A toy importer supplies a large retail chain and renegotiates its price every year. It wants a folding quadcopter with a camera, for first-time pilots aged 14 and over. Buyers carry it in a jacket pocket or day bag, fly it in calm, dry weather or indoors, and watch 1080p video on a phone. It has to hold its place over a patterned floor without satellite positioning.

The pilot points the camera from the handset. The battery comes out by hand and charges from any 5 V USB-C lead (opening 9.2 x 3.4 mm), only while the cell is between 0 and 45 °C. Most returns in this class are for worn drives and for legs broken in hard landings, and the importer pays for them.

The maker is a toy moulder with a hand assembly line that uses screwdrivers, soldering irons and an ultrasonic welder. Propeller edges thinner than 0.7 mm do not fill reliably in its tools.

| Need | Target or limit |
|---|---|
| Volume | 100,000 a year |
| Factory cost | US$32 at most |
| Take-off mass | 200 g at most |
| Folded, propellers included | within 160 x 110 x 65 mm |
| Flight time in calm air | 12 minutes |
| Drive life | 300 flights |
| Folding | by hand, under 2 N at the arm's end; stays open in flight |
| Upward push on any one foot | 20 N without a lasting bend |
| Camera tilt | level to straight down, within 2 s |
| Camera above a flat floor | 2 mm clear at every tilt |
| Full charge | within 6 hours |

## Design

**Twelve minutes from one cell**

Flight time settles more than the mass limit does. I budget 160 g, so each rotor lifts 0.16 × 9.81 / 4 = 0.39 N. A 117 mm rotor sweeps 0.0108 m², and the ideal hover power is 0.39^1.5 / √(2 × 1.2 × 0.0108) = 1.5 W, or 6 W for four. Small blades, motors and electronics waste most of what goes in, so I allow a mean draw of 26 W. Twelve minutes then takes 5.2 Wh. A 1.8 Ah cell at 3.7 V holds 6.7 Wh, so a flight uses 78% of it.

At the full 200 g the draw would rise by 1.25^1.5 to 36 W, and the same energy would last under 9 minutes. A 76 mm rotor would pack more easily, but with the same share of losses it needs about 40 W. I keep the large rotor and watch the grams.

Two cells in series would halve the current. They would also need balancing and a step-up from 5 V to charge, which the price won't carry. One cell means about 21 A at full throttle, so the pack meets the craft through 25 A blade contacts and 18 AWG leads.

Geared brushed motors are cheaper, but brushes and gear teeth wear, and drive returns are the buyer's complaint. I buy 1503 brushless outrunners that drive the rotor directly. At 4,000 rpm per volt they give 2.4 mN m per ampere, so 5 A gives 12 mN m against the 10 mN m I expect at 12,000 rpm. The shaft runs in two small ball bearings.

**Getting four arms into the box**

The arms are 85.5 and 83 mm long from pivot to motor, on pivots only 59 mm apart along the body, so front and rear arms must pass each other when folded. Side by side, they would add at least an arm's 9 mm to each flank and take the width from 98 to 116 mm. I stack them instead. The front arms swing rearward with their undersides 35 mm above the floor, and the rear arms swing forward beneath. That leaves about 3 mm over the rear blades. The front arms therefore carry long legs and the rear ones short feet.

A one-piece propeller would reach 58 mm past the folded front motor and make the craft 191 mm long, or over 160 mm wide if it is turned across. So each blade pivots on a 3 mm post of the motor's bell, kept by its own M2 screw with 0.15 mm of end play, and spinning pulls it straight. Blades are moulded in PA6-GF30 and gated at the boss, so that the fibres run along the span. Their edges are no thinner than 0.7 mm because of our tools, which costs some efficiency.

Each arm turns on a 5 mm pin below and a 9 mm journal above. A 20 N push on a rear foot acts about 90 mm from the pivot. Over the 10.8 mm between the bearings' middles it becomes 1,800 / 10.8 = 167 N sideways on each, or 12 MPa on the pin's 5 x 2.8 mm. A weak place in the arm is the neck, where the wire way changes from open below to open above and only two walls remain, each about 3.2 mm thick and 7 mm high. Their modulus is 2 × 3.2 × 7² / 6 = 52 mm³, and 20 N × 71 mm gives 27 MPa. ABS yields near 40 MPa, so I don't pay for filled nylon.

The arm must also stay open. A rotor's reaction puts up to 10 N mm on the fold axis. An acetal disc on each journal carries a cam with a 40° ramp at each end of the swing. A sprung finger bears on the ramp and holds the arm against the wall of its pocket. The spring gives 7 N, which is 6.7 N at the finger's nose, so the ramp alone gives 6.7 × tan 40° × 7.7 mm = 43 N mm. With friction I expect about 70 N mm to fold it, or 0.8 N at the motor.

**Body, pack and wiring**

The pack lies lowest and slides in from the tail. The cell's middle sits 20 mm behind the centre of the rotors, to balance the camera at the nose. A deck roofs the tunnel, catches the pack's latch, carries the flight board and the video module, and forms the rear arms' upper bearings. A separate bridge does that last job for the front arms, since they go in later.

At 100,000 a year every plastic piece we make is injection moulded, mostly in ABS with 1.2 mm walls and about a degree of draft. The light covers are PC. To hold the price, one arm cover and one hinge disc each fit all four corners, and one flight board carries all four motor drives instead of four separate controllers. There are 51 screws in two diameters.

Three 26 AWG wires run from each motor through the arm and the hollow journal to the flight board, so none shows from above. A bought Wi-Fi module serves the nose camera and a second camera in the belly that watches the floor.

**A camera close to the floor**

A servo in the hull would need a linkage through the nose. I put a 2 g servo inside the camera head, where it turns itself against a fixed cheek. Its leads leave through the other trunnion. Even if 9 g hung 10 mm off the axis it would need only 0.9 mN m, against 12 rated.

The bezel's front edge is √(14.2² + 8.9²) = 16.8 mm from the tilt axis, and points straight down at about 58° of tilt. The 0.2 mm of play at each hinge's pin and journal can let the body sink another 0.2 × 90 / 10.8 = 1.7 mm. The upright play at the arms' collars (0.2 mm) and the play at the camera's trunnions (0.1 mm) add 0.3 mm. With the axis 17.1 mm above the floor only 0.3 mm would remain, and none once the play is taken up, but the brief asks for 2 mm at every tilt. So the legs and feet are all 4 mm longer than that and hold the axis at 21.1 mm, which leaves 21.1 − 16.8 − 1.7 − 0.3 = 2.3 mm at worst. The price is a folded craft 58 mm high instead of 54, still within 65. The controller also levels the camera before landing, which leaves 11 mm.

**Putting it together**

Motors, wires and covers go on the arms first. The rear arms and the battery plug drop into the hull, and the deck closes over them. Then come the rear discs and springs, the belly cover, the video module and the camera, whose ribbon is plugged in while its socket is still open. The flight board, the front arms, the bridge and the front discs and springs follow, then the soldering, and last the canopy, blades and pack. A blade changes with one screw. A motor means lifting the canopy, opening the arm's cover and unsoldering three wires, which I accept to save four three-way plugs.

**Against the brief**

- Volume: not shown yet. Every plastic piece we make is moulded, which suits 100,000 a year, but mould cavities, cycle times and the hand line's minutes per craft have to be worked out.
- Cost: not costed. Quotes for parts and labour have to be added up against the US$32 before release. The single cell, the shared cover and disc, ABS arms and the single drive board serve it.
- Mass: 160 g budgeted. My tally by groups comes nearer 174 g. Both are under 200 g, but it has to be weighed.
- Folded size: met, about 143 x 98 x 58 mm with the blades splayed 12° clear of the body.
- Flight time: to be tested. At 174 g, twelve minutes would take 89% of the cell, which is thin. Either the 14 g over budget must come off, or the cell must grow.
- Drive life: to be tested.
- Folding effort and staying open: 0.8 N, and 43 against 10 N mm, by calculation; to be tested, since friction decides the feel.
- 20 N on a foot: the arm's neck holds at 27 MPa; the whole hinge is to be tested.
- Tilt: met, 90° in 1.5 s at 60° a second.
- Camera 2 mm clear at every tilt: met by calculation, 2.3 mm at the worst angle with the hinges' play taken up.
- Charge: 1.8 Ah at 0.4 A is 4.5 hours, about 5 with the taper; to be tested. The charger reads a thermistor on the cell and stops outside 0 to 45 °C.
- Battery out by hand, USB-C: the pack is drawn to slide out with an estimated 4 N on its latch, and has the 9.2 x 3.4 mm opening; both are to be tested.
- 1080p video: the bought camera is rated for it; the link to the phone is to be tested.
- Holding its place over a floor: to be tested.

design.py (build123d, millimetres) builds the pieces and their assembly, and ends with product, the parts list, where each made piece names the folder of its shop programs. Its other words: bodies: what moves as one, the first standing still; joins: how the copies of a body hold; joints: a tree, each at 0 in the pose drawn; stops: copies that meet at the end of a range; followers: pushed along until they touch; springs: their two ends; cables: drawn only; order: each copy with the way it comes from, and how far; show: about six seconds of the product at work; limbs: a latch, tab or flap that bends as part of its piece; yearly: how many are made in a year; spec: the ratings, loads, sizes and flows of such a product; drives: what moves each axis; tools: tool points with their payload; balances: it walks, flies, swims or balances. Part 1 of 3:

FILE: design.py
import math
from functools import cache

from build123d import *

# The nose points to -y, and +x is the craft's own left.

# Mouldings and their screws
WALL = 1.2
DRAFT = 1
PLAY = 0.2  # between mouldings that move on each other
SEAM = 0.05  # bond line
TAPPING_D, TAPPING_HEAD_D, TAPPING_HEAD_H = 1.7, 3.2, 1.4
SHORT_SCREW, LONG_SCREW = 5, 8
PILOT, CLEAR, HEAD_ROOM, BOSS = 1.22, 2.0, 3.6, 3.8
PILOT_DEPTH, LONG_PILOT_DEPTH, POST_CORE_D, POST_CORE_DEPTH = 4.8, 6.8, 1.7, 8
PEG_D, PEG_H = 2, 1.5
LIP_H, LIP_T, LIP_GAP, SPIGOT_H = 0.8, 0.5, 0.1, 1.5  # the shells lap at their seams
M2, M2_HEAD_D, M2_HEAD_H, M2_LENGTH = 2, 4, 1.6, 4
M2_CLEAR, M2_HEAD_ROOM = 2.3, 4.3

# Canopy
CROWN_Y, CROWN_Z, CROWN_ALONG_R, CROWN_ACROSS_R = -57, 58, 390, 110
NOSE_R, NOSE_CENTRE_Y, NOSE_SEAM_Z = 39, -37.5, 43
BROW = [(37.7, 54.6), (34.5, 57), (29, 59.2)]  # radius and height of the nose's upper edge
WING = [(19, -80), (25, -65.3), (27.6, -21), (15, -9.5)]  # plan of the wide front part, at its seam
WING_LEANS = [4, 16, 6]
WING_SEAM_Z = 47.2
FACET = [(14, -69, 56.8), (22.8, -66.5, 54), (25, -26, 53.6)]
TAIL_Y, TAIL_LEAN = 45.5, 11
BACK = [(18.6, -30), (18.6, 10), (17.8, TAIL_Y)]
BACK_CHAMFER_X, BACK_CHAMFER_RISE = 18, 1.15
BACK_CHAMFER = [(-32, 51.6), (15, 46.8), (48, 36.8)]  # its lower edge, seen from the side
SHOULDER = [(10, 11), (28.7, 19), (28.7, 33), (17, 45.2), (10, 45.2)]
SHOULDER_LEANS = [DRAFT, DRAFT, 8, TAIL_LEAN, 0]
SHOULDER_TOP = [(18.4, 15, 35.3), (28.7, 19, 29.6), (18.4, 39, 34.3)]
LOUVRE_AT, LOUVRE_PITCH, LOUVRE = (22.6, 25), 4.4, (7.5, 1.2)
LOUVRE_ANGLE, SHOULDER_EDGE = -12, 0.6
SHOULDER_TRIM_X, SHOULDER_TRIM_Y = 19.5, 13
TAIL_PANEL_AT, TAIL_PANEL, TAIL_PANEL_DEPTH = (15.7, 38), (2.6, 13), 0.3
DECK_Z = 21.9
SEAM_LINE = [(-95, NOSE_SEAM_Z), (-67.5, NOSE_SEAM_Z), (-65.3, WING_SEAM_Z), (-18, WING_SEAM_Z), (9, 43), (11.5, DECK_Z), (70, DECK_Z)]
SPINE_W, SPINE_END_Y, SPINE_FOOT_Z, SPINE_FLANGE_W = 3.4, -24.5, 47.2, 5.8
GRILLE_SLOT_W, GRILLE_PITCH, GRILLE_FIRST_X, GRILLE_TOP_Z = 1.15, 2.25, 3.45, 53.3  # webs of a full wall
GRILLE_SLOT_FEET = [47.4, 47.4, 47.4, 49.2]
GRILLE_SWEEP = [(10.5, 45.5), (13.9, 52), (20.5, 52)]
GRILLE_BAR = [(15.1, 49.3), (20.5, 49.7)]
GRILLE_PLATE = [(2.3, 46.7), (2.3, 54), (14, 54), (21.3, 52.9), (21.3, 48.2), (13.5, 43.6)]
LENS_T, LENS_GAP = 1.1, 0.1
BUTTON_Y, BUTTON_D, BUTTON_KEY, BUTTON_TRAVEL = -13.6, 7.6, (3, 1.3), 0.25
BUTTON_FLOAT, BUTTON_CUP, BUTTON_TUBE_D, BUTTON_GRIP = 0.5, 2, 5.4, 0.08  # the float keeps the canopy from holding the switch down
BUTTON_SIGN_R, BUTTON_SIGN_W = 2.5, 0.6
CANOPY_FRONT_SCREW, CANOPY_REAR_SCREW = (20.8, -52), (17.3, 38)

# Hull
BELLY_Z, BILGE_Z, BELLY_X, FLANK_X, FRONT_Y = 8, 11.5, 15.3, 17.5, -50
WING_UNDER_Z, WING_KNUCKLE_Z, WING_TUCK, HULL_LEAN = 37.6, 40.5, 2.2, 4
CHIN, CHIN_Z, CHIN_TUCK = [(15.5, -69.5), (15.5, -44)], 35, (1.5, 0, 1.5, 3.5)
FORK_Z = 12.3  # underside of the rear hinges' lower plates
TUNNEL_X, TUNNEL_NARROWS_Y, RAIL_Z, MOUTH_CHAMFER = 14.1, 21, 15, 1
RIB_YS = [-24, -9, 6]  # they brace the rails and carry the deck
LUG_X, LUG_FACE_Y, LUG_Z = (12, 17.4), -54.5, (15.5, 31.5)
CABLE_PORT, CABLE_PORT_Z = (3.1, 6.4), 20.2  # passes a JST SH plug
RIBBON_SLOT, RIBBON_PORT_Z, RIBBON_HEAD_Z = (7.6, 1.3), 27.6, -3.75  # in the hull's front and the camera's back
DECK_SCREW, BRIDGE_SCREW, BRIDGE_POST_Y = (8.5, -45.4), (19.2, -44.5), -28
DECK_PEG, BRIDGE_PEG = (16.3, 41.8), (19.6, -41.6)
HATCH, HATCH_Y, HATCH_WELL, HATCH_BOSS = (26, 10.4), -43.4, 1.5, 5.6
VENT, VENT_PITCH, VENT_YS = (8, 1.2), 13, [-27, -23.5, -20, -16.5]

# Arms: u runs from the pivot toward the motor, and the beam lies ARM_OFFSET to the outside
ARM_W, ARM_H, ARM_OFFSET = 9, 11, 5
ROOT_R, ROOT_Z, ROOT_OUTER_ANGLE, ROOT_INNER_ANGLE = 6, 4, 18, 22
ROOT_WALL, ROOT_ROOF, ROOT_RING = 3, 2, 1.8  # root, neck and bearings each bear about 30 N on the foot
NECK_WALL, NECK_FLOOR, NECK_LENGTH = 3.35, 1.6, 14  # the walls are thickest where roof and floor change over, and run out in the trough
NECK_START = 17.5  # from the pivot: the walls begin to thicken past the root's slant, so that the wire way is smooth
BEAM_LENGTH, GATE_FLAT = 64, 5.72  # the flat sinks the gate's scar
POD_R, POD_H, POD_DRAFT = 10, 9, 1.5
COLLAR_Z, JOURNAL_R, HINGE_PLATE_T = 12, 4.5, 2
JOURNAL_TOP = COLLAR_Z + PLAY + HINGE_PLATE_T + 0.1
JOURNAL_HOLES_R, WIRE_HOLE_R, WIRE_HOLE_D = 2.6, 2.7, 2.2
PIN_D, PIN_BORE, PIN_LENGTH, PIN_RIB_TURNS = 5, 2, 2.8, (60, 140, 220, 285)  # the ribs leave the wires' way free
PIN_SEAT_D, PIN_SEAT_DEPTH, PIN_SEAT_FLOOR = 8.4, 3.1, 1.2
DISC_R, DISC_T, DISC_KEY_R, DISC_KEY_D = 5.4, 1, 2, 2
CAM_R, CAM_H, CAM_SPAN, CAM_RAMP, CAM_CREST_R = 7, 2.6, 117, 40, 1  # a land on the disc, with a ramp at each end of the arm's swing
DETENT_AT, DETENT_R = 7.7, 1.5  # from the pivot; the finger's nose bears on a ramp, and so presses the arm against its stop
FINGER_AT, FINGER_T, FINGER_H, FINGER_L = 7.25, 1.1, 2.8, 13  # it stands above its plate, with its root ahead of the pivot
SPRING_D, SPRING_WIRE, SPRING_COILS, SPRING_FITTED, SPRING_FREE = 3, 0.45, 5, 6, 7.4  # 7 N, for about 0.07 N m at the greased hinge
SPRING_AT, SPRING_AHEAD, SPRING_PEG_W, SPRING_PEGS = 9.2, 0.5, 1.4, (1, 0.5)  # the spring goes on the long peg first
SPRING_SEAT_T = 2.4  # the free-standing wall behind each front spring
COVER_SCREW_BACK, COVER_SEAT_Z = 14, 9.6
ARMS = {  # left arms: pivot, level of the underside, length, heading when open, fold, side of the offset, start and length of the underside's ramp
    "Front": dict(pivot=(19, -31.2), z=35, length=85.5, heading=-26.5, fold=116, hand=-1, ramp=(1.5, 3.5)),
    "Rear": dict(pivot=(21.5, 28), z=DECK_Z - PLAY - COLLAR_Z, length=83, heading=30.3, fold=118, hand=1, ramp=(5, 4.5)),
}
LEG_TOP, LEG_TIP = (2.4, 9.4, 11.5), (2.6, 6, 6.4)  # inner and outer radius and width, under the pod and at the floor
FOOT_TOP, FOOT_TIP = (4.6, 9.4, 11), (4.8, 8.8, 10)  # as long as it takes to stand level
LEG_SLOT, LEG_SLOT_Z = (3, 0.8), -1

# Motors, size 1503
MOTOR_Z, MOTOR_H, BELL_D, BELL_H, BELL_CAP_T = 6.3, 10.2, 18.5, 7, 1.3  # the bell runs 0.5 above the pod's rim
BELL_SEAM = 0.2  # the groove between the cap and the magnet ring
MOTOR_BASE_D, MOTOR_BASE_T, MOTOR_SCREW_R, MOTOR_SEAT_T = 15.6, 2.5, 6, 1.6
STATOR_D, STATOR_H, STATOR_Z, STATOR_TEETH, BEARING_TUBE_D = 15, 3, 4.2, 9, 5
SHAFT_D, BEARING_D, BEARING_W, MAGNET_POLES = 1.5, 4, 2, 12
BLADE_PIVOT_R, BLADE_POST_D, BLADE_POST_H = 5, 3, 3.1

# Blades: station, leading edge, trailing edge, height of the leading edge, pitch, thickness
BLADE_BOSS_D, BLADE_BOSS_H, BLADE_CAMBER = 6.2, 4.9, 0.03
BLADE_NOSE, BLADE_TAIL = 0.85, 0.7  # thickness of the rounded leading and trailing edge, the least that the mould fills
BLADE_ROWS = [(2.4, 1.6, -1.6, 3.6, 0, 1.8), (6, 3.4, -2.4, 4.2, 11, 1.6), (11, 6.0, -5.2, 4.9, 18, 1.3), (17, 7.4, -8.0, 5.2, 19, 1.2), (24, 7.0, -9.0, 5.0, 17, 1.2),
              (31, 6.2, -8.8, 4.7, 15, 1.1), (38, 5.2, -7.8, 4.4, 13, 1.1), (45, 4.2, -6.0, 4.1, 11.5, 1.1), (50, 3.4, -4.4, 3.9, 10.5, 1.0), (53.5, 2.9, -2.2, 3.8, 10, 1.0)]
ROTORS = {"Front left": (62, -1), "Front right": (116, 1), "Rear left": (124, 1), "Rear right": (54, -1)}  # angle at rest, sense of rotation
BLADE_LAGS = {"Front left": (0, 0), "Front right": (0, 0), "Rear left": (4, -4), "Rear right": (-2, 4)}

# Camera: the head and the cheeks are drawn about the tilt axis
TILT_Y, TILT_Z, TILT_RANGE = -64.3, 21.1, 90  # high enough for the camera to clear the floor by 2 mm at every tilt
HEAD_FRONT = [(0, 23.6, -10, 11.8, 2.4), (-6, 23, -9.7, 11, 3.4), (-10, 18.4, -9, 9.6, 7)]  # station, width, bottom, top, corner radius
HEAD_REAR = [HEAD_FRONT[0], (5.5, 23, -9, 10.8, 4), (9, 20, -6, 7.5, 4.5)]
HEAD_SCREW, HEAD_LIP_H = (6.4, -6.1), 0.5
HEAD_FLUTES, HEAD_FLUTE_PITCH, HEAD_FLUTE_W, HEAD_FLUTE_Y, HEAD_FLUTE_Z = 8, 1.8, 0.9, -1.5, 11.05
BEZEL_R, BEZEL_FACE_Y, BEZEL_STEPS, BEZEL_BORE_R, BEZEL_SPIGOT_R = 9.3, -14.2, 5, 3.2, 5.4
CHEEK_X, CHEEK_R, CHEEK_T, CHEEK_EDGE_R = 12.2, 8.7, 5.4, 0.8
CHEEK_STEPS = [(7.2, 1.2), (5.2, 1.2)]  # radius and height of each step of the cap
CHEEK_SCREW_X, CHEEK_SCREW_Z = 14.8, 5.2
TRUNNION_D, TRUNNION_BORE, TRUNNION_TIP_X = 6, 3.15, 10.2  # the bore's draft closes on the end of the servo's shaft
SERVO_X, SERVO_T, SERVO_Z, SERVO_SHAFT_D, SERVO_FLAT = (-5, 9), 6.2, (-3.1, 9.9), 3.2, 1.1
SENSOR_W, SENSOR_T, LENS_D = 8, 4, 6
FLOW_W, FLOW_H, FLOW_LENS_D, FLOW_Y = 5.6, 4, 4, -44.4

# Battery pack, set back until the craft balances within 5 mm of the rotors' centre
PACK_X, PACK_Y, PACK_Z = 13.9, (-32.3, 55), (BELLY_Z + WALL + PLAY / 2, DECK_Z - PLAY)
PACK_WALL, PACK_SKIN, PACK_NOSE, PACK_EDGE = 1, 0.95, 1.2, 0.6  # floor and lid leave the cell 10% to swell; the nose is chamfered all round
DIRECTOR_W, DIRECTOR_H = 0.4, 0.3  # the ridge under the lid that the ultrasonic horn melts
PACK_VENT, PACK_VENT_XS = (1.2, 7), (-8, -5, 5, 8)
CELL, CELL_PAD = (25, 67, 9.5), (22, 2, 6.5)  # size 952565, and 2 more for its protection board
CHARGE_BOARD, CHARGE_BOARD_Y, CHARGE_BOARD_Z = (24.6, 14, 0.8), -23.9, 13.6
USB_OPENING = (9.2, 3.4)  # USB-C receptacle
CHARGE_LAMP, CHARGE_LAMP_D = (2, -0.6), 2.4
SOCKET, SOCKET_X = (9, 6, 4.6), -3
PLUG_T, PLUG_EAR, PLUG_GAP, BLADE_CONTACT, CONTACT_PITCH, CONTACT_FUNNEL = 3, 1.4, 0.5, (0.8, 4.5, 2.8), 4, 0.5
LATCH_ROOT_Y, LATCH_CATCH_Y, LATCH_BARB = 27, 46.8, 1.1  # about 4 N on the pad free the pack, and 6 N bring the tongue to its stop
LATCH_W, LATCH_H, LATCH_GAPS, LATCH_SLOT, LATCH_RAIL_X = 6.2, 4.3, (1.6, 2.1), 0.8, 5  # the gap under the tongue at its root and its end, where the lid stops it
HOOD_X, HOOD_BAR = 6.3, 1.6  # the deck's hood over the latch, and the bar that the barb catches

# Boards
FLIGHT_BOARD, FLIGHT_BOARD_Y, FLIGHT_BOARD_Z = (30, 58, 1), 6, 36
FLIGHT_HOLES, BOARD_HOLE_D = (23, 51), 2.0
SWITCH_W, SWITCH_H, SWITCH_STEM_D, SWITCH_HEAD, SWITCH_TOP = 6, 3.5, 3.5, 2.4, 7.3
BAROMETER_AT, FOAM = (6.2, 1.8), (5, 5, 3)
PHASE_PAD_X, PHASE_PITCH, DRIVER_Y = 13.2, 4.7, 14  # on the flight board, like the places below
BATTERY_PAD, ANTENNA_PAD = (3.6, -26), (-6, 27)
SOCKETS = {"servo": (-11.6, -4), "video": (-11.6, 3.4), "nose light": (11.6, -3.4), "spine light": (11.6, 3)}
SOCKET_H, SOCKET_PITCH = 2.9, 1  # JST SH, top entry; with its plug it stands 6.3 high, and the plug is left off
CELL_PADS, NOSE_PADS, SPINE_PADS = [(-7.6, 4), (0.2, 4)], [(1.6, -2.9), (-1.6, -2.9)], [(1.6, -11.6), (-1.6, -11.6)]  # plus and minus, each on its board
THERMISTOR_PAD = (4.3, 5)
VIDEO_MODULE, VIDEO_Y, VIDEO_Z, VIDEO_HOLES = (22, 26, 0.8), 8, 27.8, (17, 21)
RIBBON_SOCKET, RIBBON_SOCKET_XS = (8.2, 3, 1), (6.2, -2.4)  # FPC, 0.3 pitch, for the front and the flow camera
NOSE_BOARD, NOSE_BOARD_Y, NOSE_BOARD_Z = (30, 10, 0.8), -65, 47.5
SPINE_BOARD, SPINE_BOARD_Y, SPINE_BOARD_Z = (7, 27.6, 0.8), -48.2, 50.5
SPINE_SCREW, SPINE_EARS = (6.5, -56), (18.5, 9)

# Leads
PHASE_D, BATTERY_LEAD_D, SIGNAL_LEAD_D, LIGHT_LEAD_D, SERVO_LEAD_D = 0.85, 1.8, 1, 0.6, 0.5  # 26 AWG to the motors, 18 AWG from the cell
RIBBON_T = 0.15  # flex circuits, 6.6 wide


def slope(degrees):
    return math.tan(math.radians(degrees))


def polar(radius, degrees):
    return radius * math.cos(math.radians(degrees)), radius * math.sin(math.radians(degrees))


def pair(point):
    """A point and its mirror image across the centre line."""
    return [tuple(point), (-point[0], *point[1:])]


def both_sides(half):
    return half + [(-x, y) for x, y in reversed(half)]


def oblong(x0, x1, y0, y1):
    return [(x1, y0), (x1, y1), (x0, y1), (x0, y0)]


def inward(points, by):
    """An anticlockwise polygon with its sides moved in: by one distance, or by one for each side."""
    by = by if isinstance(by, (list, tuple)) else [by] * len(points)
    lines = []
    for (x0, y0), (x1, y1), step in zip(points, points[1:] + points[:1], by):
        length = math.hypot(x1 - x0, y1 - y0)
        a, b = (y0 - y1) / length, (x1 - x0) / length
        lines.append((a, b, a * x0 + b * y0 + step))
    return [((c0 * b1 - c1 * b0) / (a0 * b1 - a1 * b0), (a0 * c1 - a1 * c0) / (a0 * b1 - a1 * b0)) for (a0, b0, c0), (a1, b1, c1) in zip(lines[-1:] + lines, lines)]


def stacked(*levels):
    """A faceted solid through polygons with parallel sides, each given as (z, points)."""
    rings = [[(x, y, z) for x, y in points] for z, points in levels]
    facets = [(low[k - 1], low[k], high[k], high[k - 1]) for low, high in zip(rings, rings[1:]) for k in range(len(low))]
    return Solid(Shell([Face(Wire.make_polygon(corners)) for corners in (rings[0], rings[-1], *facets)]))


def leaning(points, at, z0, z1, leans=DRAFT, inset=0):
    """A prism from z0 to z1 that has the given outline at the height `at`; positive leans narrow it upward."""
    leans = leans if isinstance(leans, list) else [leans] * len(points)
    return stacked(*[(z, inward(points, [inset / math.cos(math.radians(a)) + (z - at) * slope(a) for a in leans])) for z in (z0, z1)])


def post(place, tip, root, d, draft=DRAFT):
    """A round boss or core pin along z, d across at its tip and wider toward its root."""
    return Solid.make_cone(d / 2, d / 2 + abs(root - tip) * slope(draft), abs(root - tip), Plane((*place, tip), z_dir=(0, 0, root - tip)))


def pin(place, z0, z1, d):
    return Solid.make_cylinder(d / 2, abs(z1 - z0), Plane((*place, min(z0, z1))))


def peg(place, root, way):
    """A locating peg with a lead-in, upward (1) or downward (-1)."""
    return pin(place, root, root + way * (PEG_H - 0.4), PEG_D) + post(place, root + way * PEG_H, root + way * (PEG_H - 0.4), PEG_D - 0.8 * slope(30), 30)


def pilot(place, mouth, end):
    """A cored hole for a thread-forming screw, from a little outside its mouth."""
    return post(place, end, mouth + math.copysign(0.5, mouth - end), PILOT, 0.55)


def block(x0, x1, y0, y1, z0, z1):
    return Solid.make_box(abs(x1 - x0), abs(y1 - y0), abs(z1 - z0), Plane((min(x0, x1), min(y0, y1), min(z0, z1))))


def rib(x0, x1, y0, y1, tip, root, draft=0.6):
    """A rib or pocket along z, of the given size at its tip and wider toward its root."""
    return leaning(oblong(min(x0, x1), max(x0, x1), min(y0, y1), max(y0, y1)), tip, min(tip, root), max(tip, root), draft if tip > root else -draft)


def along_y(shape):
    """Turns a shape drawn along z so that it lies along y: (x, y, z) becomes (x, z, -y)."""
    return shape.rotate(Axis.X, -90)


def along_x(shape):
    """Turns a shape drawn along z so that it lies along x: (x, y, z) becomes (z, y, -x)."""
    return shape.rotate(Axis.Y, 90)


def across(profile, x0, x1):
    """A side profile (y, z), drawn out from x0 to x1."""
    with BuildPart() as solid:
        with BuildSketch(Plane.YZ.offset(x0)):
            Polygon(*profile, align=None)
        extrude(amount=x1 - x0, dir=(1, 0, 0))
    return solid.part


def mirrored(shape):
    return shape.mirror(Plane.YZ)


def plane_through(points, inset):
    a, b, c = map(Vector, points)
    normal = (b - a).cross(c - a).normalized()
    normal = normal if normal.Z > 0 else -normal
    return Plane(a - normal * inset, z_dir=normal)


def below_seam():
    """All that lies under the joint between canopy and hull."""
    return across([*SEAM_LINE, (SEAM_LINE[-1][0], -20), (SEAM_LINE[0][0], -20)], -60, 60)


def seam_lip(gap=0):
    """The canopy's lip round the nose and along wings and flanks, or with a gap the hull's rebate for it."""
    inner, outer, rise = -WALL + 0.03 - 4 * gap, LIP_T - WALL + gap, 0.2
    section = [(inner, -LIP_H - gap), (outer - 0.06, -LIP_H - gap), (outer, 0), (outer, rise), (inner, rise)]
    (x0, y0), (x1, y1) = WING[1:3]
    (y2, z2), (y3, z3) = SEAM_LINE[3:5]
    wing = [Vector(x0 + (x1 - x0) * (y - y0) / (y1 - y0), y, WING_SEAM_Z) for y in (-64, -43)]
    flank = [Vector(BACK[0][0] - (z - DECK_Z) * slope(DRAFT), y, z) for y in (-10, 7) for z in [z2 + (z3 - z2) * (y - y2) / (y3 - y2)]]
    sides = []
    for start, end in (wing, flank):
        past = (end - start).normalized() * 3 * gap
        sides.append(Solid.extrude(Face(Wire.make_polygon([start - past + Vector(x, 0, z) for x, z in section])), end - start + 2 * past))
    axis, half = Axis((0, NOSE_CENTRE_Y, 0), (0, 0, 1)), 29 + 5 * gap
    nose = Face(Wire.make_polygon([(NOSE_R + r, NOSE_CENTRE_Y, NOSE_SEAM_Z + z) for r, z in section]))
    return [Solid.revolve(nose.rotate(axis, -90 - half), 2 * half, axis), *sides, *map(mirrored, sides)]


# ---------------------------------------------------------------- canopy, lenses and button


def crown_z(x, y):
    across_drop = x**2 / (2 * CROWN_ACROSS_R)
    return CROWN_Z - CROWN_ALONG_R + math.sqrt((CROWN_ALONG_R - across_drop) ** 2 - (y - CROWN_Y) ** 2)


def crown(inset):
    """All under the canopy's double-curved top."""
    axis = Axis((0, CROWN_Y, CROWN_Z - CROWN_ALONG_R), (1, 0, 0))
    half, top, radius = 36, CROWN_Z - inset, CROWN_ACROSS_R - inset
    edge = top - half**2 / (2 * radius)
    with BuildSketch(Plane.XZ.offset(-CROWN_Y)) as section:
        with BuildLine():
            Bezier((-half, edge), (0, 2 * top - edge), (half, edge))
            Polyline((half, edge), (half, 0), (-half, 0), (-half, edge))
        make_face()
    with BuildPart() as solid:
        revolve(section.sketch.rotate(axis, -19), axis, 24)
    return solid.part


def before_nose(line, brow=()):
    """All ahead of the round nose, whose profile is a line (radius, z) and the arc of a brow."""
    axis, far, last = Axis((0, NOSE_CENTRE_Y, 0), (0, 0, 1)), 64, (brow or line)[-1]
    with BuildSketch(Plane.XZ.offset(-NOSE_CENTRE_Y)) as section:
        with BuildLine():
            Polyline((last[0], last[1]), (last[0], far), (far, far), (far, line[0][1]), *line)
            if brow:
                ThreePointArc(line[-1], *brow)
        make_face()
    with BuildPart() as solid:
        revolve(section.sketch.rotate(axis, -145), axis, 110)
    return solid.part


@cache
def canopy_nose(inset):
    lean, low = (NOSE_R - BROW[0][0]) / (BROW[0][1] - NOSE_SEAM_Z), 32
    brow = [(r - inset * share, z - inset * drop) for (r, z), share, drop in zip(BROW, (0.95, 0.5, 0.3), (0.55, 0.87, 0.95))]
    return before_nose([(NOSE_R - inset + (NOSE_SEAM_Z - low) * lean, low), brow[0]], brow[1:])


def back_chamfer(inset):
    """The bevel along the upper edge of the narrow back."""
    drop, way = inset * math.hypot(1, BACK_CHAMFER_RISE), Vector(-1, 0, BACK_CHAMFER_RISE)
    edge = [(y, z - drop - 4 * BACK_CHAMFER_RISE) for y, z in BACK_CHAMFER]
    with BuildPart() as solid:
        with BuildSketch(Plane.YZ.offset(BACK_CHAMFER_X + 4)):
            with BuildLine():
                ThreePointArc(*edge)
                Polyline(edge[-1], (edge[-1][0], 70), (edge[0][0], 70), edge[0])
            make_face()
        extrude(amount=16 * way.length, dir=way.normalized())
    return solid.part


@cache
def canopy_skin(inset):
    """The canopy as one solid, with its faces moved in by inset."""
    low, high = DECK_Z - 2, CROWN_Z + 2
    wing_leans = [*WING_LEANS, 0, *WING_LEANS[::-1], 0]
    with BuildPart() as wing:
        add(leaning(both_sides(WING), WING_SEAM_Z, NOSE_SEAM_Z - 3, high, wing_leans, inset))
        add(canopy_nose(inset), mode=Mode.SUBTRACT)
        for facet in (FACET, [(-x, y, z) for x, y, z in FACET]):
            split(bisect_by=plane_through(facet, inset), keep=Keep.BOTTOM)
    with BuildPart() as shoulder:
        add(leaning(SHOULDER, DECK_Z, low, WING_SEAM_Z, SHOULDER_LEANS, inset))
        split(bisect_by=plane_through(SHOULDER_TOP, inset), keep=Keep.BOTTOM)
        if not inset:
            chamfer([edge for edge in shoulder.edges() if edge.bounding_box().max.X > BACK[0][0] + 2 and edge.center().Z > low + 1], SHOULDER_EDGE)
            add(rib(BACK[0][0] - 1, SHOULDER_TRIM_X, SHOULDER_TRIM_Y, SHOULDER_TRIM_Y + 3, SHOULDER_TOP[0][2], low, DRAFT))
    with BuildPart() as skin:
        add(leaning(both_sides(BACK), DECK_Z, low, high + 2, [DRAFT, DRAFT, TAIL_LEAN, DRAFT, DRAFT, 0], inset))
        add([back_chamfer(inset), mirrored(back_chamfer(inset))], mode=Mode.SUBTRACT)
        add([wing.part, shoulder.part, mirrored(shoulder.part)])
        add(crown(inset), mode=Mode.INTERSECT)
    return skin.part


def spine_band(width, end, foot):
    with BuildPart() as band:
        with BuildSketch(Plane.XY.offset(foot)):
            with Locations((0, end - width / 2)):
                Circle(width / 2)
                Rectangle(width, 60, align=(Align.CENTER, Align.MAX))
        extrude(amount=CROWN_Z + 3 - foot)
    return band.part


def grille_bars(shrink):
    """The nose's light slots, drawn out along y."""
    width, deep = GRILLE_SLOT_W - 2 * shrink, 16
    strokes = [((-GRILLE_SWEEP[0][0], GRILLE_SWEEP[0][1]), GRILLE_SWEEP[0])]
    for side in (1, -1):
        sweep, bar = ([(side * x, z) for x, z in points] for points in (GRILLE_SWEEP, GRILLE_BAR))
        strokes += [*zip(sweep, sweep[1:]), bar]
        for k, foot in enumerate(GRILLE_SLOT_FEET):
            x = side * (GRILLE_FIRST_X + k * GRILLE_PITCH)
            strokes.append(((x, foot + GRILLE_SLOT_W / 2), (x, GRILLE_TOP_Z - GRILLE_SLOT_W / 2)))
    with BuildPart() as bars:
        with BuildSketch(Plane.XZ.offset(-NOSE_CENTRE_Y + NOSE_R + 2)):
            for start, end in strokes:
                SlotCenterPoint(((start[0] + end[0]) / 2, (start[1] + end[1]) / 2), end, width)
        extrude(amount=-deep)
    return bars.part


def button_plan(grow):
    with BuildSketch() as plan:
        Circle(BUTTON_D / 2 + grow)
        Rectangle(BUTTON_KEY[0] + 2 * grow, BUTTON_D / 2 + BUTTON_KEY[1] + grow, align=(Align.CENTER, Align.MIN))
    return plan.sketch


def hood_notch():
    """The gap in the tail for the deck's hood."""
    return rib(-HOOD_X - PLAY, HOOD_X + PLAY, TAIL_Y - 4, TAIL_Y + 2, HOOD_Z + WALL + PLAY, DECK_Z - 1, 3)


def canopy_openings():
    """Spine slot, grille, button hole and the shoulders' louvres."""
    fall = (crown_z(0, BUTTON_Y - 1) - crown_z(0, BUTTON_Y + 1)) / 2
    with BuildPart() as holes:
        for depth, grow in ((0.65, PLAY - 0.1), (WALL + 0.3, PLAY + 0.6)):  # the hole flares inward, to find the button
            with BuildSketch(Plane((0, BUTTON_Y, crown_z(0, BUTTON_Y) - depth), x_dir=(1, 0, 0), z_dir=(0, fall, 1))):
                add(button_plan(grow))
        loft(ruled=True)
        with BuildSketch(Plane((0, BUTTON_Y, crown_z(0, BUTTON_Y) - 3))):
            add(button_plan(PLAY))
        extrude(amount=5)
        with BuildSketch(Plane.XY.offset(SHOULDER_TOP[1][2] - 2)):
            for side in (1, -1):
                with Locations([(side * (LOUVRE_AT[0] - k * 0.2), LOUVRE_AT[1] + k * LOUVRE_PITCH) for k in range(2)]):
                    Rectangle(*LOUVRE, rotation=side * LOUVRE_ANGLE)
                with Locations((side * (LOUVRE_AT[0] - 1.2), LOUVRE_AT[1] + 2 * LOUVRE_PITCH)):
                    Rectangle(LOUVRE[0] - 2.2, LOUVRE[1], rotation=side * LOUVRE_ANGLE)
        extrude(amount=10)
    return [*holes.solids(), spine_band(SPINE_W + 2 * LENS_GAP, SPINE_END_Y + 0.3, SPINE_FOOT_Z - LENS_GAP), *grille_bars(0).solids()]


def tail_panel():
    """The sunk panel at the tail end of each bevel."""
    with BuildPart() as panel:
        with BuildSketch(Plane.XY.offset(BACK_CHAMFER[-1][1] - 2)):
            with Locations(TAIL_PANEL_AT):
                RectangleRounded(*TAIL_PANEL, 1)
        extrude(amount=14)
        add(back_chamfer(TAIL_PANEL_DEPTH), mode=Mode.INTERSECT)
    return panel.part


@cache
def make_canopy():
    rear_seat, board_top = DECK_Z + HINGE_PLATE_T, SPINE_BOARD_Z + SPINE_BOARD[2]
    seats = [(CANOPY_FRONT_SCREW, WING_SEAM_Z - SPIGOT_H, PILOT_DEPTH + 1.3), (CANOPY_REAR_SCREW, rear_seat, PILOT_DEPTH + 3), (SPINE_SCREW, board_top, PILOT_DEPTH + 0.4)]
    with BuildPart() as room:
        add(canopy_skin(WALL))
        for side in (1, -1):
            for (x, y), z, _ in seats:
                add(post((side * x, y), z, CROWN_Z, BOSS, 0.6), mode=Mode.SUBTRACT)
            x, y = CANOPY_FRONT_SCREW
            add(rib(side * x, side * (x + 6), y - 0.45, y + 0.45, WING_SEAM_Z + 0.5, CROWN_Z), mode=Mode.SUBTRACT)
    with BuildPart() as canopy:
        add(canopy_skin(0))
        add(below_seam(), mode=Mode.SUBTRACT)
        add(room.part, mode=Mode.SUBTRACT)
        add(seam_lip())
        for place in pair(CANOPY_FRONT_SCREW):  # the front bosses reach into the hull's, and set the canopy on it
            tip = WING_SEAM_Z - SPIGOT_H
            add([pin(place, tip + 0.5, WING_SEAM_Z, BOSS), post(place, tip, tip + 0.5, BOSS - slope(35), 35)])
        add([*canopy_openings(), hood_notch()], mode=Mode.SUBTRACT)
        add([tail_panel(), mirrored(tail_panel())], mode=Mode.SUBTRACT)
        add([pilot(place, z, z + depth) for spot, z, depth in seats for place in pair(spot)], mode=Mode.SUBTRACT)
    return canopy.part


@cache
def make_spine_lens():
    with BuildPart() as flange:
        add(block(-SPINE_FLANGE_W / 2, SPINE_FLANGE_W / 2, NOSE_CENTRE_Y - BROW[1][0] + 2, SPINE_END_Y + 1.5, SPINE_FOOT_Z, CROWN_Z))
        add(canopy_skin(WALL + SEAM), mode=Mode.INTERSECT)
    with BuildPart() as lens:
        add(spine_band(SPINE_W, SPINE_END_Y, SPINE_FOOT_Z))
        add(canopy_skin(0), mode=Mode.INTERSECT)
        add(flange.part)
        add(canopy_skin(WALL + SEAM + LENS_T), mode=Mode.SUBTRACT)
    return lens.part


@cache
def make_grille_lens():
    with BuildPart() as plate:
        with BuildSketch(Plane.XZ.offset(-NOSE_CENTRE_Y + NOSE_R + 2)):
            Polygon(*both_sides(GRILLE_PLATE), align=None)
        extrude(amount=-15)
        add(canopy_nose(WALL + SEAM), mode=Mode.SUBTRACT)
    with BuildPart() as lens:
        add(grille_bars(SEAM))
        add(canopy_nose(LENS_GAP), mode=Mode.SUBTRACT)
        add(plate.part)
        add(canopy_nose(WALL + SEAM + LENS_T), mode=Mode.INTERSECT)
    return lens.part


SWITCH_Z = FLIGHT_BOARD_Z + FLIGHT_BOARD[2]
BUTTON_FLANGE_Z = crown_z(0, BUTTON_Y) - WALL - BUTTON_FLOAT - 1.5
HOOD_Z = PACK_Z[1] + LATCH_H + PLAY
PLUG_Y = (PACK_Y[0] - PLUG_GAP - PLUG_T, PACK_Y[0] - PLUG_GAP)
PLUG_EAR_Y = (PLUG_Y[0] + 0.55, PLUG_Y[1] - 1.15)
SOCKET_Z = CHARGE_BOARD_Z + CHARGE_BOARD[2]


@cache
def make_power_button():
    """Drawn on its own axis, at the height where it stands."""
    back, seat, half = Pos(0, -BUTTON_Y, 0), SWITCH_Z + SWITCH_TOP, (SWITCH_HEAD - BUTTON_GRIP) / 2
    mouth, square = seat - BUTTON_CUP, oblong(-half, half, -half, half)
    with BuildPart() as flange:
        add(pin((0, 0), BUTTON_FLANGE_Z, CROWN_Z, BUTTON_D + 2.4))
        add(back * crown(WALL + BUTTON_FLOAT), mode=Mode.INTERSECT)
    with BuildPart() as bore:  # it is pressed on the switch's square head, which clocks it
        add(stacked((mouth, inward(square, -0.3)), (mouth + 0.4, square), (seat, square)))
        add(post((0, 0), BUTTON_FLANGE_Z + 1, seat - 0.5, SWITCH_HEAD - 0.5, 0.6))
    with BuildPart() as sign:
        with BuildSketch(Plane.XY.offset(BUTTON_FLANGE_Z)):
            Circle(BUTTON_SIGN_R)
            Circle(BUTTON_SIGN_R - BUTTON_SIGN_W, mode=Mode.SUBTRACT)
            Rectangle(BUTTON_SIGN_R, 2 * BUTTON_SIGN_R, align=(Align.CENTER, Align.MAX), mode=Mode.SUBTRACT)
            with Locations((0, -1)):
                Rectangle(BUTTON_SIGN_W, BUTTON_SIGN_R + BUTTON_SIGN_W)
        extrude(amount=6)
        add(back * crown(0.25), mode=Mode.SUBTRACT)
    with BuildPart() as button:
        with BuildSketch(Plane.XY.offset(BUTTON_FLANGE_Z)):
            add(button_plan(0))
        extrude(amount=6)
        add(back * crown(0), mode=Mode.INTERSECT)
        add(flange.part)
        add(sign.part, mode=Mode.SUBTRACT)
        add(post((0, 0), mouth, BUTTON_FLANGE_Z, BUTTON_TUBE_D, 0.6))
        add(bore.part, mode=Mode.SUBTRACT)
    return button.part


# ---------------------------------------------------------------- hull, deck and hinge bridge


def arm_place(level, side=1, turned=0):
    """Where an arm's own frame lies: side 1 is the left arm, -1 the right one."""
    arm = ARMS[level]
    return Pos(side * arm["pivot"][0], arm["pivot"][1], arm["z"]) * Rot(0, 0, 90 + side * (arm["heading"] + turned - 90))


def at_hinges(level, shape):
    """A shape that is drawn in the arm's frame, at the left and the right hinge."""
    left = arm_place(level) * (shape if ARMS[level]["hand"] > 0 else shape.mirror(Plane.XZ))
    return [left, mirrored(left)]


def hinge_pocket(level, grow=0):
    """The room that an arm's root sweeps; its two flat walls are the arm's stops."""
    opened, folded = ROOT_OUTER_ANGLE, ROOT_INNER_ANGLE - ARMS[level]["fold"]
    reach, radius = 24, ROOT_R + 0.02
    near = [polar(radius, opened + 90), polar(radius, folded - 90)]
    far = [tuple(c + d for c, d in zip(start, polar(reach - 3, a))) for start, a in zip(near, (opened, folded))]
    with BuildPart() as pocket:
        add(leaning([*near, far[1], polar(reach, (opened + folded) / 2), far[0]], ARM_H, ROOT_Z - PLAY - grow, ARM_H + 6, -DRAFT, -grow))
        add(post((0, 0), ROOT_Z - PLAY - grow, ARM_H + 6, 2 * (ROOT_R + 0.15 + grow)))
    return pocket.part


def pin_seat_z(level):
    """Top and floor of the blind hole for an arm's pin."""
    top = ARMS[level]["z"] + ROOT_Z - PLAY
    return top, top - PIN_SEAT_DEPTH


def pin_seats(level):
    """The holes for both pins, with their lead-ins."""
    (top, floor), d = pin_seat_z(level), PIN_D + PLAY
    return [pin(place, floor, top, d) + post(place, top - 0.3, top + 0.2, d, 45) for place in pair(ARMS[level]["pivot"])]


def hull_tub(inset, past=0):
    """The narrow lower body."""
    top, tuck = WING_SEAM_Z + 2, inset * 0.5
    def plan(x, z):
        return oblong(-x, x, FRONT_Y + inset - (z - BILGE_Z) * slope(DRAFT), TAIL_Y + past + (z - DECK_Z) * slope(HULL_LEAN))
    return stacked((BELLY_Z + inset, plan(BELLY_X - tuck, BELLY_Z + inset)), (BILGE_Z + tuck / 2, plan(FLANK_X - inset, BILGE_Z + tuck / 2)),
                   (top, plan(FLANK_X - inset + (top - BILGE_Z) * slope(DRAFT), top)))


def hull_wing(inset):
    """The wide front part with its chin."""
    plan, top = both_sides(WING), WING_SEAM_Z + 2
    knuckle = (WING_SEAM_Z - WING_KNUCKLE_Z) * slope(HULL_LEAN)
    chin, brim = both_sides(CHIN), [inset * 1.1] * 3 + [inset * 1.6]
    with BuildPart() as wing:
        add(stacked((WING_UNDER_Z + inset, inward(plan, WING_TUCK + inset / 2)), (WING_KNUCKLE_Z + inset / 3, inward(plan, knuckle + inset)), (top, inward(plan, inset - 2 * slope(HULL_LEAN)))))
        add(before_nose([(NOSE_R - 8 - inset * 1.8, WING_UNDER_Z - 2), (NOSE_R - 0.3 - inset, WING_KNUCKLE_Z + 1 + inset / 2), (NOSE_R + 1.3 - inset, top + 1)]), mode=Mode.SUBTRACT)
        add(stacked((CHIN_Z + inset, inward(chin, [t + inset / 2 for t in CHIN_TUCK])), (WING_UNDER_Z + 0.3 + inset, inward(chin, brim)),
                    (WING_KNUCKLE_Z + inset, inward(chin, [step - 0.1 for step in brim]))))
    return wing.part


@cache
def hull_skin(inset):
    """Tub, wing, the forks for the rear arms and the camera's lugs as one solid."""
    fork = leaning(SHOULDER, DECK_Z, FORK_Z, DECK_Z + 1, [-HULL_LEAN] * 4 + [0], inset)
    lug = rib(*LUG_X, LUG_FACE_Y - 1, FRONT_Y + 0.6, LUG_Z[0], WING_UNDER_Z + 0.3)
    lug_face = across([(LUG_FACE_Y, 0), (LUG_FACE_Y, LUG_Z[1]), (LUG_FACE_Y - 3, CHIN_Z + 0.5), (LUG_FACE_Y - 3, 0)], 0, 30)
    with BuildPart() as skin:
        add([hull_tub(inset, -inset), hull_wing(inset)])
        add([fork, mirrored(fork), lug - lug_face, mirrored(lug - lug_face)])
        for level, arm in ARMS.items():  # bosses under the hinges
            top, floor = pin_seat_z(level)
            add([post(place, floor - PIN_SEAT_FLOOR, top, PIN_SEAT_D) for place in pair(arm["pivot"])])
    return skin.part


def tunnel_mouth():
    """The lead-in for the pack at the tunnel's walls and floor."""
    floor, rings = BELLY_Z + WALL, []
    for back, flare in ((-2.2, -0.3), (0.4, MOUTH_CHAMFER + 0.2)):
        corners = both_sides([(TUNNEL_X - 0.1 + flare, floor - flare / 2), (TUNNEL_X + 0.1 + flare, DECK_Z + 1)])
        rings.append(Wire.make_polygon([(x, TAIL_Y + back + (z - DECK_Z) * slope(HULL_LEAN), z) for x, z in corners]))
    return Solid.make_loft(rings, ruled=True)


@cache
def hull_room():
    """The hull's inside, before its bosses and ribs."""
    top = WING_SEAM_Z + 2
    with BuildPart() as front:
        add(hull_wing(WALL))
        add(block(-40, 40, ARMS["Front"]["pivot"][1] - 2, 0, 0, top + 1), mode=Mode.SUBTRACT)
        add(at_hinges("Front", hinge_pocket("Front", WALL)), mode=Mode.SUBTRACT)
    with BuildPart() as room:
        add(hull_tub(WALL, 12))
        for side in (1, -1):
            add(rib(side * TUNNEL_X, side * 30, TUNNEL_NARROWS_Y, 70, DECK_Z, 0, 0.5), mode=Mode.SUBTRACT)
            add(block(side * TUNNEL_X, side * 30, TUNNEL_NARROWS_Y, 70, DECK_Z, top + 1), mode=Mode.SUBTRACT)
        add(front.part)
        add(tunnel_mouth())
        for side in (1, -1):
            add(rib(side * (LUG_X[0] + 1.3), side * (LUG_X[1] - 1.3), LUG_FACE_Y + 1.4, FRONT_Y - 0.6, LUG_Z[1] - 2, WING_UNDER_Z + 2))
            add(rib(side * LUG_X[0], side * CHEEK_SCREW_X, LUG_FACE_Y + 1.2, FRONT_Y - 0.6, CHIN_Z + WALL, WING_UNDER_Z + 2))
    return room.part


def flank_end():
    """Squares off the flank behind a front hinge, where the pocket would leave a feather edge."""
    x, y = ARMS["Front"]["pivot"]
    return rib(x - 4, x + 1, y + 5, y + 13.2, WING_UNDER_Z + WALL, WING_SEAM_Z + 2, DRAFT)


def hull_ports():
    """The pilot hole and the cable port in each camera lug, and the slot for the camera's ribbon between them."""
    with BuildPart() as ports:
        add(along_y(rib(-RIBBON_SLOT[0] / 2, RIBBON_SLOT[0] / 2, -RIBBON_PORT_Z - RIBBON_SLOT[1] / 2, -RIBBON_PORT_Z + RIBBON_SLOT[1] / 2, FRONT_Y + WALL, LUG_FACE_Y - 1, 3)))
        with BuildSketch(Plane.XZ.offset(-LUG_FACE_Y + 1)):
            with Locations(pair((CHEEK_SCREW_X, TILT_Z + CHEEK_SCREW_Z))):
                Circle(PILOT / 2 + 0.04)
        extrude(amount=LUG_FACE_Y - 1 - FRONT_Y - WALL - 0.3)
        for x in (CHEEK_SCREW_X, -CHEEK_SCREW_X):
            with BuildSketch(Plane.XZ.offset(-LUG_FACE_Y + 1)):
                with Locations((x, CABLE_PORT_Z)):
                    RectangleRounded(*CABLE_PORT, 0.6)
            extrude(amount=FRONT_Y + WALL + 0.3 - LUG_FACE_Y + 1, dir=(0, 1, 0), taper=0.7)
    return ports.solids()


def hatch_boss_room(place):
    """Room for a boss of the belly cover, in which its screw lies sunk."""
    return post(place, BELLY_Z + WALL + HATCH_WELL, BELLY_Z + WALL - 0.1, HATCH_BOSS + 0.3, 3)


def plug_cradle():
    """The pack's stop across the floor, and two slotted posts for the battery plug's ears."""
    floor, stop, top = BELLY_Z + WALL, PACK_Y[0] - PLAY - 0.05, SOCKET_Z + SOCKET[2] - 0.3
    with BuildPart() as cradle:
        add(rib(-TUNNEL_X - 1.5, TUNNEL_X + 1.5, stop - WALL, stop, SOCKET_Z - 0.3, floor - 0.3))
        for side in (1, -1):
            x = SOCKET_X + side * SOCKET[0] / 2
            add(rib(x + side * 0.25, x + side * (PLUG_EAR + 1.2), PLUG_EAR_Y[0] - 1.4, PLUG_Y[1] - 0.05, top, floor - 0.3))
            slot = oblong(*sorted((x - side, x + side * (PLUG_EAR + 0.1))), PLUG_EAR_Y[0] - 0.05, PLUG_EAR_Y[1] + 0.05)
            add(stacked((SOCKET_Z, slot), (top - 0.5, inward(slot, -0.04)), (top + 0.1, inward(slot, -0.35))), mode=Mode.SUBTRACT)
    return cradle.part


def spigot_seat(place):
    """The well in the hull's boss for the canopy's."""
    return post(place, WING_SEAM_Z - SPIGOT_H, WING_SEAM_Z + 1, BOSS + PLAY, 0.6)

@cache
def make_hull():
    floor = BELLY_Z + WALL
    with BuildPart() as fittings:
        add(post(CANOPY_FRONT_SCREW, WING_SEAM_Z, WING_UNDER_Z, HEAD_ROOM + 2.3))
        x, y = CANOPY_FRONT_SCREW
        add(rib(x, x + 6, y - 1.5, y + 1.5, WING_SEAM_Z - 0.5, WING_UNDER_Z))
        add(post(BRIDGE_SCREW, WING_SEAM_Z, WING_UNDER_Z, BOSS))
        add(post(BRIDGE_PEG, WING_SEAM_Z, WING_UNDER_Z, BOSS + 0.6))
        add(rib(BRIDGE_SCREW[0], BRIDGE_SCREW[0] + 3.6, BRIDGE_SCREW[1] - 0.6, BRIDGE_PEG[1], WING_SEAM_Z - 0.5, WING_UNDER_Z))
        add(post(DECK_SCREW, DECK_Z, floor, BOSS, 0.6))
        add(rib(DECK_SCREW[0] - 1.2, DECK_SCREW[0] + 1.2, FRONT_Y - 1, DECK_SCREW[1], DECK_Z - 0.5, floor))
        add(post(ARMS["Front"]["pivot"], pin_seat_z("Front")[0], BELLY_Z, PIN_SEAT_D - 0.6, 0.55))  # backs the front pin's seat
        add(rib(TUNNEL_X - 0.03, TUNNEL_X + 0.9, PACK_Y[0] - 1, TUNNEL_NARROWS_Y + 1, RAIL_Z, BELLY_Z, 0.5))  # the rail carries the tunnel's wall on to the pack's stop
        for y in RIB_YS:
            add(rib(TUNNEL_X + 0.5, FLANK_X + 1, y - 0.58, y + 0.58, DECK_Z, BELLY_Z, 0.5))
        x, y = NOSE_BOARD[0] / 2, NOSE_BOARD_Y
        add(rib(x - 1.5, x + 1.3, y - 1.7, y + 1.7, NOSE_BOARD_Z - 2, CHIN_Z))
    with BuildPart() as room:
        add(hull_room())
        add([fittings.part, mirrored(fittings.part), plug_cradle()], mode=Mode.SUBTRACT)
        x, y, t = NOSE_BOARD[0] / 2 + 0.1, NOSE_BOARD_Y, NOSE_BOARD[2] / 2 + 0.1
        add(block(-x, x, y - t, y + t, NOSE_BOARD_Z - NOSE_BOARD[1] / 2, NOSE_BOARD_Z))
    with BuildPart() as hull:
        add(hull_skin(0))
        add(below_seam(), mode=Mode.INTERSECT)
        add(room.part, mode=Mode.SUBTRACT)
        for level in ARMS:
            add(at_hinges(level, hinge_pocket(level)), mode=Mode.SUBTRACT)
            add(pin_seats(level), mode=Mode.SUBTRACT)
        add([flank_end(), mirrored(flank_end()), *seam_lip(LIP_GAP), *map(spigot_seat, pair(CANOPY_FRONT_SCREW))], mode=Mode.SUBTRACT)
        add([peg(place, WING_SEAM_Z, 1) for place in pair(BRIDGE_PEG)])
        add([post(place, FORK_Z + 2, DECK_Z + 0.5, PEG_D - 0.05, 0.6) for place in pair(DECK_PEG)], mode=Mode.SUBTRACT)
        add(hull_ports(), mode=Mode.SUBTRACT)
        for spot, top, bottom in ((CANOPY_FRONT_SCREW, WING_SEAM_Z - SPIGOT_H, WING_UNDER_Z - 1), (CANOPY_REAR_SCREW, DECK_Z, 0)):
            for place in pair(spot):
                add([post(place, top - WALL, bottom, HEAD_ROOM, 0.6), pin(place, top - 2, top + 1, CLEAR)], mode=Mode.SUBTRACT)
        add([pilot(place, WING_SEAM_Z, WING_SEAM_Z - LONG_PILOT_DEPTH) for place in pair(BRIDGE_SCREW)], mode=Mode.SUBTRACT)
        for place in pair(DECK_SCREW):
            add([pilot(place, DECK_Z, DECK_Z - PILOT_DEPTH), hatch_boss_room(place), pilot(place, floor + HATCH_WELL, floor + HATCH_WELL + PILOT_DEPTH)], mode=Mode.SUBTRACT)
        with BuildSketch(Plane.XY.offset(BELLY_Z - 1)):  # belly hatch with its pry notch, and vents
            with Locations((0, HATCH_Y)):
                RectangleRounded(*HATCH, 1.5)
            with Locations((0, HATCH_Y + HATCH[1] / 2)):
                SlotOverall(5, 1.6)
            with Locations([(x, y) for x in (VENT_PITCH / 2, -VENT_PITCH / 2) for y in VENT_YS]):
                SlotOverall(*VENT)
        extrude(amount=WALL + 1, mode=Mode.SUBTRACT)
    return hull.part


def finger_z(level):
    """Underside of a detent finger, level with the hinge disc's."""
    return ARMS[level]["z"] + JOURNAL_TOP


def spring_seat(level):
    """Where the left detent spring bears on its finger; it lies on the plate, along x toward the centre line."""
    arm = ARMS[level]
    return arm["pivot"][0] - SPRING_AT, arm["pivot"][1] - SPRING_AHEAD, finger_z(level) + SPRING_D / 2


def journal_seats(level):
    """The bores for two arms' journals, with their lead-ins."""
    z, d = ARMS[level]["z"] + COLLAR_Z + PLAY, 2 * JOURNAL_R + PLAY
    return [pin(place, z, z + HINGE_PLATE_T + 0.1, d) + post(place, z + 0.2, z - 0.2, d, 45) for place in pair(ARMS[level]["pivot"])]


def finger_plan(level, grow=0):
    """The left finger from above, with its nose and the pad for its spring."""
    (x, y), (seat, lane, _) = ARMS[level]["pivot"], spring_seat(level)
    face, root = x - FINGER_AT + grow, y - FINGER_L
    with BuildSketch() as plan:
        Polygon(*oblong(face - FINGER_T - 2 * grow, face, root, y), align=None)
        Polygon(*oblong(seat - grow, face, lane - SPRING_D / 2 - grow, lane + SPRING_D / 2 + grow), align=None)
        with Locations((x - DETENT_AT, y)):
            Circle(DETENT_R + grow)
    return plan.sketch


def finger_windows(level, top):
    """The gaps in a plate through which the undersides of the fingers and the springs' pegs are moulded."""
    (seat, lane, _), z, half = spring_seat(level), finger_z(level) - HINGE_PLATE_T - 1, SPRING_PEG_W / 2 + 0.2
    with BuildPart() as windows:
        with BuildSketch(Plane.XY.offset(z)):
            add(finger_plan(level, 0.3))
            Polygon(*oblong(seat - SPRING_PEGS[0] - 0.3, seat, lane - half, lane + half), align=None)
            Polygon(*oblong(seat - SPRING_FITTED, seat - SPRING_FITTED + 1.1, lane - half, lane + half), align=None)
        extrude(amount=top - z)
    return [*windows.solids(), *mirrored(windows.part).solids()]


def detent_fingers(level):
    """Both fingers on their posts, and a seat with a tapered peg for each end of their springs."""
    (x, y), (seat, lane, axis), z, half = ARMS[level]["pivot"], spring_seat(level), finger_z(level), SPRING_PEG_W / 2
    face, root, foot = x - FINGER_AT, y - FINGER_L, z - HINGE_PLATE_T + 0.5
    with BuildPart() as detent:
        with BuildSketch(Plane.XY.offset(z)) as plan:
            add(finger_plan(level))
            Polygon(*oblong(face - FINGER_T - 0.7, face + 0.7, root - 2, root), align=None)
            fillet([v for v in plan.vertices() if abs(v.Y - root) < 0.01 and face - FINGER_T - 0.01 < v.X < face + 0.01], 0.28)
        extrude(amount=FINGER_H)
        add(block(face - FINGER_T - 0.7, face + 0.7, root - 2, root, foot, z))
        far = seat - SPRING_FITTED
        if level == "Front":  # the rear springs bear on the deck's hood
            add(block(far, far - SPRING_SEAT_T, lane - SPRING_D / 2, lane + SPRING_D / 2, foot, z + FINGER_H))
        for at, length in ((seat, -SPRING_PEGS[0]), (far, SPRING_PEGS[1])):
            ends = [Wire.make_polygon([(u, lane + v, axis + w) for v, w in oblong(-wide, wide, -half, high)]) for u, wide, high in ((at, half, half), (at + length, half - 0.2, half - 0.45))]
            add(Solid.make_loft(ends, ruled=True))
    return [*detent.solids(), *mirrored(detent.part).solids()]


def grid(size, y):
    return [(sx * size[0] / 2, y + sy * size[1] / 2) for sx in (1, -1) for sy in (1, -1)]


VIDEO_SCREWS = grid(VIDEO_HOLES, VIDEO_Y)[::3]
DECK_POSTS = [(place, FLIGHT_BOARD_Z) for place in grid(FLIGHT_HOLES, FLIGHT_BOARD_Y)] + [((0, BRIDGE_POST_Y), WING_SEAM_Z)] + [(place, VIDEO_Z) for place in VIDEO_SCREWS]


def hood_room():
    """The channel under the deck's hood, in which the pack's latch runs. It takes the pack one way only."""
    half = LATCH_RAIL_X + PLAY
    return rib(-half, half, LATCH_ROOT_Y - 2.8, PACK_Y[1], HOOD_Z, DECK_Z - 1)


@cache
def make_deck():
    """Roof of the battery tunnel, catch of the pack, seat of the boards and upper bearing of the rear arms."""
    top, half, front = DECK_Z + WALL, FLANK_X - WALL - 0.1, FRONT_Y + WALL + 0.6  # the front edge leaves room for the gate's scar
    shoulder = inward(SHOULDER, [WALL + gap for gap in (0.25, 0.2, 0.5, 0.75, 0)])
    with BuildPart() as deck:
        with BuildSketch(Plane.XY.offset(DECK_Z)):
            Polygon(*both_sides([(LUG_X[0] - 0.6, front), (LUG_X[0] - 0.6, front + 8), (half, front + 11), (half, 16)]), align=None)
            with Locations(pair(ARMS["Front"]["pivot"])):
                Circle(PIN_SEAT_D / 2 + PLAY, mode=Mode.SUBTRACT)
        extrude(amount=WALL)
        with BuildSketch(Plane.XY.offset(DECK_Z)):
            Polygon(*both_sides([(half, 12.5), (half + 0.8, 13.5), (half + 0.8, 15.4), *shoulder[1:4]]), align=None)
        extrude(amount=HINGE_PLATE_T)
        add(rib(-9, 9, 11, LATCH_ROOT_Y - 5, top, top + 2), mode=Mode.SUBTRACT)
        catch = LATCH_CATCH_Y + PLAY
        add(leaning(oblong(-HOOD_X, HOOD_X, LATCH_ROOT_Y - 4, catch + HOOD_BAR), finger_z("Rear") + SPRING_D, DECK_Z, HOOD_Z + WALL, 0.6))
        add(hood_room(), mode=Mode.SUBTRACT)
        add(block(-LATCH_W / 2 - 0.4, LATCH_W / 2 + 0.4, catch - 3.6, catch, HOOD_Z, HOOD_Z + WALL), mode=Mode.SUBTRACT)
        for place, z in DECK_POSTS:
            add(post(place, z, DECK_Z + 0.5, BOSS - 0.2, 0.55))
        for side in (1, -1):  # ribs that keep the battery plug down in the hull's cradle
            x = SOCKET_X + side * SOCKET[0] / 2
            add(rib(x + side * 0.1, x + side * 1.1, PLUG_Y[0], PLUG_Y[1] - 0.2, SOCKET_Z + SOCKET[2] + 0.15, DECK_Z + 0.5))
        add([peg(place, DECK_Z, -1) for place in pair(DECK_PEG)])
        add([*journal_seats("Rear"), *finger_windows("Rear", finger_z("Rear"))], mode=Mode.SUBTRACT)
        add(detent_fingers("Rear"))
        for place, z in DECK_POSTS:
            add(pilot(place, z, z - (LONG_PILOT_DEPTH if z == WING_SEAM_Z else PILOT_DEPTH)), mode=Mode.SUBTRACT)
            if z > VIDEO_Z:
                add(post(place, DECK_Z + POST_CORE_DEPTH, DECK_Z - 1, POST_CORE_D, 0.8), mode=Mode.SUBTRACT)
        add([pin(place, DECK_Z - 1, top + 2, CLEAR) for place in pair(DECK_SCREW) + pair(CANOPY_REAR_SCREW)], mode=Mode.SUBTRACT)
        with BuildSketch(Plane.XY.offset(DECK_Z - 0.01)):  # ways for the battery and flow camera leads
            with Locations((SOCKET_X, PLUG_Y[0] + 0.5)):
                RectangleRounded(SOCKET[0] - 1, 5, 1)
            with Locations((0, FLOW_Y - 0.2)):
                SlotOverall(RIBBON_SLOT[0] + 1, 2.4)
        extrude(amount=WALL + 1, mode=Mode.SUBTRACT)
    return deck.part


@cache
def make_hinge_bridge():
    """Upper bearing of both front arms."""
    (x, y), rim = ARMS["Front"]["pivot"], JOURNAL_R + 1.4
    with BuildPart() as bridge:
        with BuildSketch(Plane.XY.offset(WING_SEAM_Z)):
            Polygon(*both_sides([(3, y - 6), (8, BRIDGE_SCREW[1] - 2.6), (BRIDGE_SCREW[0] + 3, BRIDGE_SCREW[1] - 2.6), (x + rim, y - 4), (x + rim, y + 6), (x + 3, y + 9)]), align=None)
        extrude(amount=HINGE_PLATE_T)
        add([*journal_seats("Front"), *finger_windows("Front", finger_z("Front"))], mode=Mode.SUBTRACT)
        add(detent_fingers("Front"))
        add([pin(place, WING_SEAM_Z - 1, WING_SEAM_Z + 3, CLEAR) for place in [*pair(BRIDGE_SCREW), (0, BRIDGE_POST_Y)]], mode=Mode.SUBTRACT)
        with BuildSketch(Plane.XY.offset(WING_SEAM_Z)):  # a hole for one peg and a slot for the other
            with Locations(BRIDGE_PEG):
                Circle(PEG_D / 2 + 0.05)
            with Locations(pair(BRIDGE_PEG)[1]):
                SlotCenterToCenter(0.6, PEG_D + 0.1)
        extrude(amount=HINGE_PLATE_T, mode=Mode.SUBTRACT)
    return bridge.part


@cache
def make_belly_cover():
    """Hatch with the flow camera's window."""
    floor, half = BELLY_Z + WALL, FLOW_W / 2 + LENS_GAP
    with BuildPart() as cover:
        with BuildSketch(Plane.XY.offset(BELLY_Z)):
            with Locations((0, HATCH_Y)):
                RectangleRounded(HATCH[0] - 0.3, HATCH[1] - 0.3, 1.4)
            with Locations((0, FLOW_Y)):
                Circle(FLOW_LENS_D / 2 + PLAY, mode=Mode.SUBTRACT)
        extrude(amount=WALL)
        for place in pair(DECK_SCREW):
            add(post(place, floor + HATCH_WELL, floor, HATCH_BOSS))
            add([post(place, BELLY_Z + HATCH_WELL, BELLY_Z - 1, HEAD_ROOM), pin(place, BELLY_Z, floor + HATCH_WELL, CLEAR)], mode=Mode.SUBTRACT)
        add(rib(-half - 1.05, half + 1.05, FLOW_Y - half - 1.05, FLOW_Y + half + 1.05, floor + 2.5, floor))
        add(rib(-half, half, FLOW_Y - half, FLOW_Y + half, floor, floor + 3), mode=Mode.SUBTRACT)
    return cover.part


# ---------------------------------------------------------------- arms


def root_plan(end, inset):
    """Plan of an arm from the pivot to u = end."""
    radius, outer, inner = ROOT_R - inset, ARM_OFFSET + ARM_W / 2 - inset, ARM_OFFSET - ARM_W / 2 + inset
    a, b = polar(radius, 90 + ROOT_OUTER_ANGLE), polar(radius, ROOT_INNER_ANGLE - 90)
    with BuildSketch() as plan:
        with BuildLine():
            ThreePointArc(a, (-radius, 0), b)
            Polyline(b, (b[0] + (inner - b[1]) / slope(ROOT_INNER_ANGLE), inner), (end, inner), (end, outer), (a[0] + (outer - a[1]) / slope(ROOT_OUTER_ANGLE), outer), a)
        make_face()
    return plan.face()
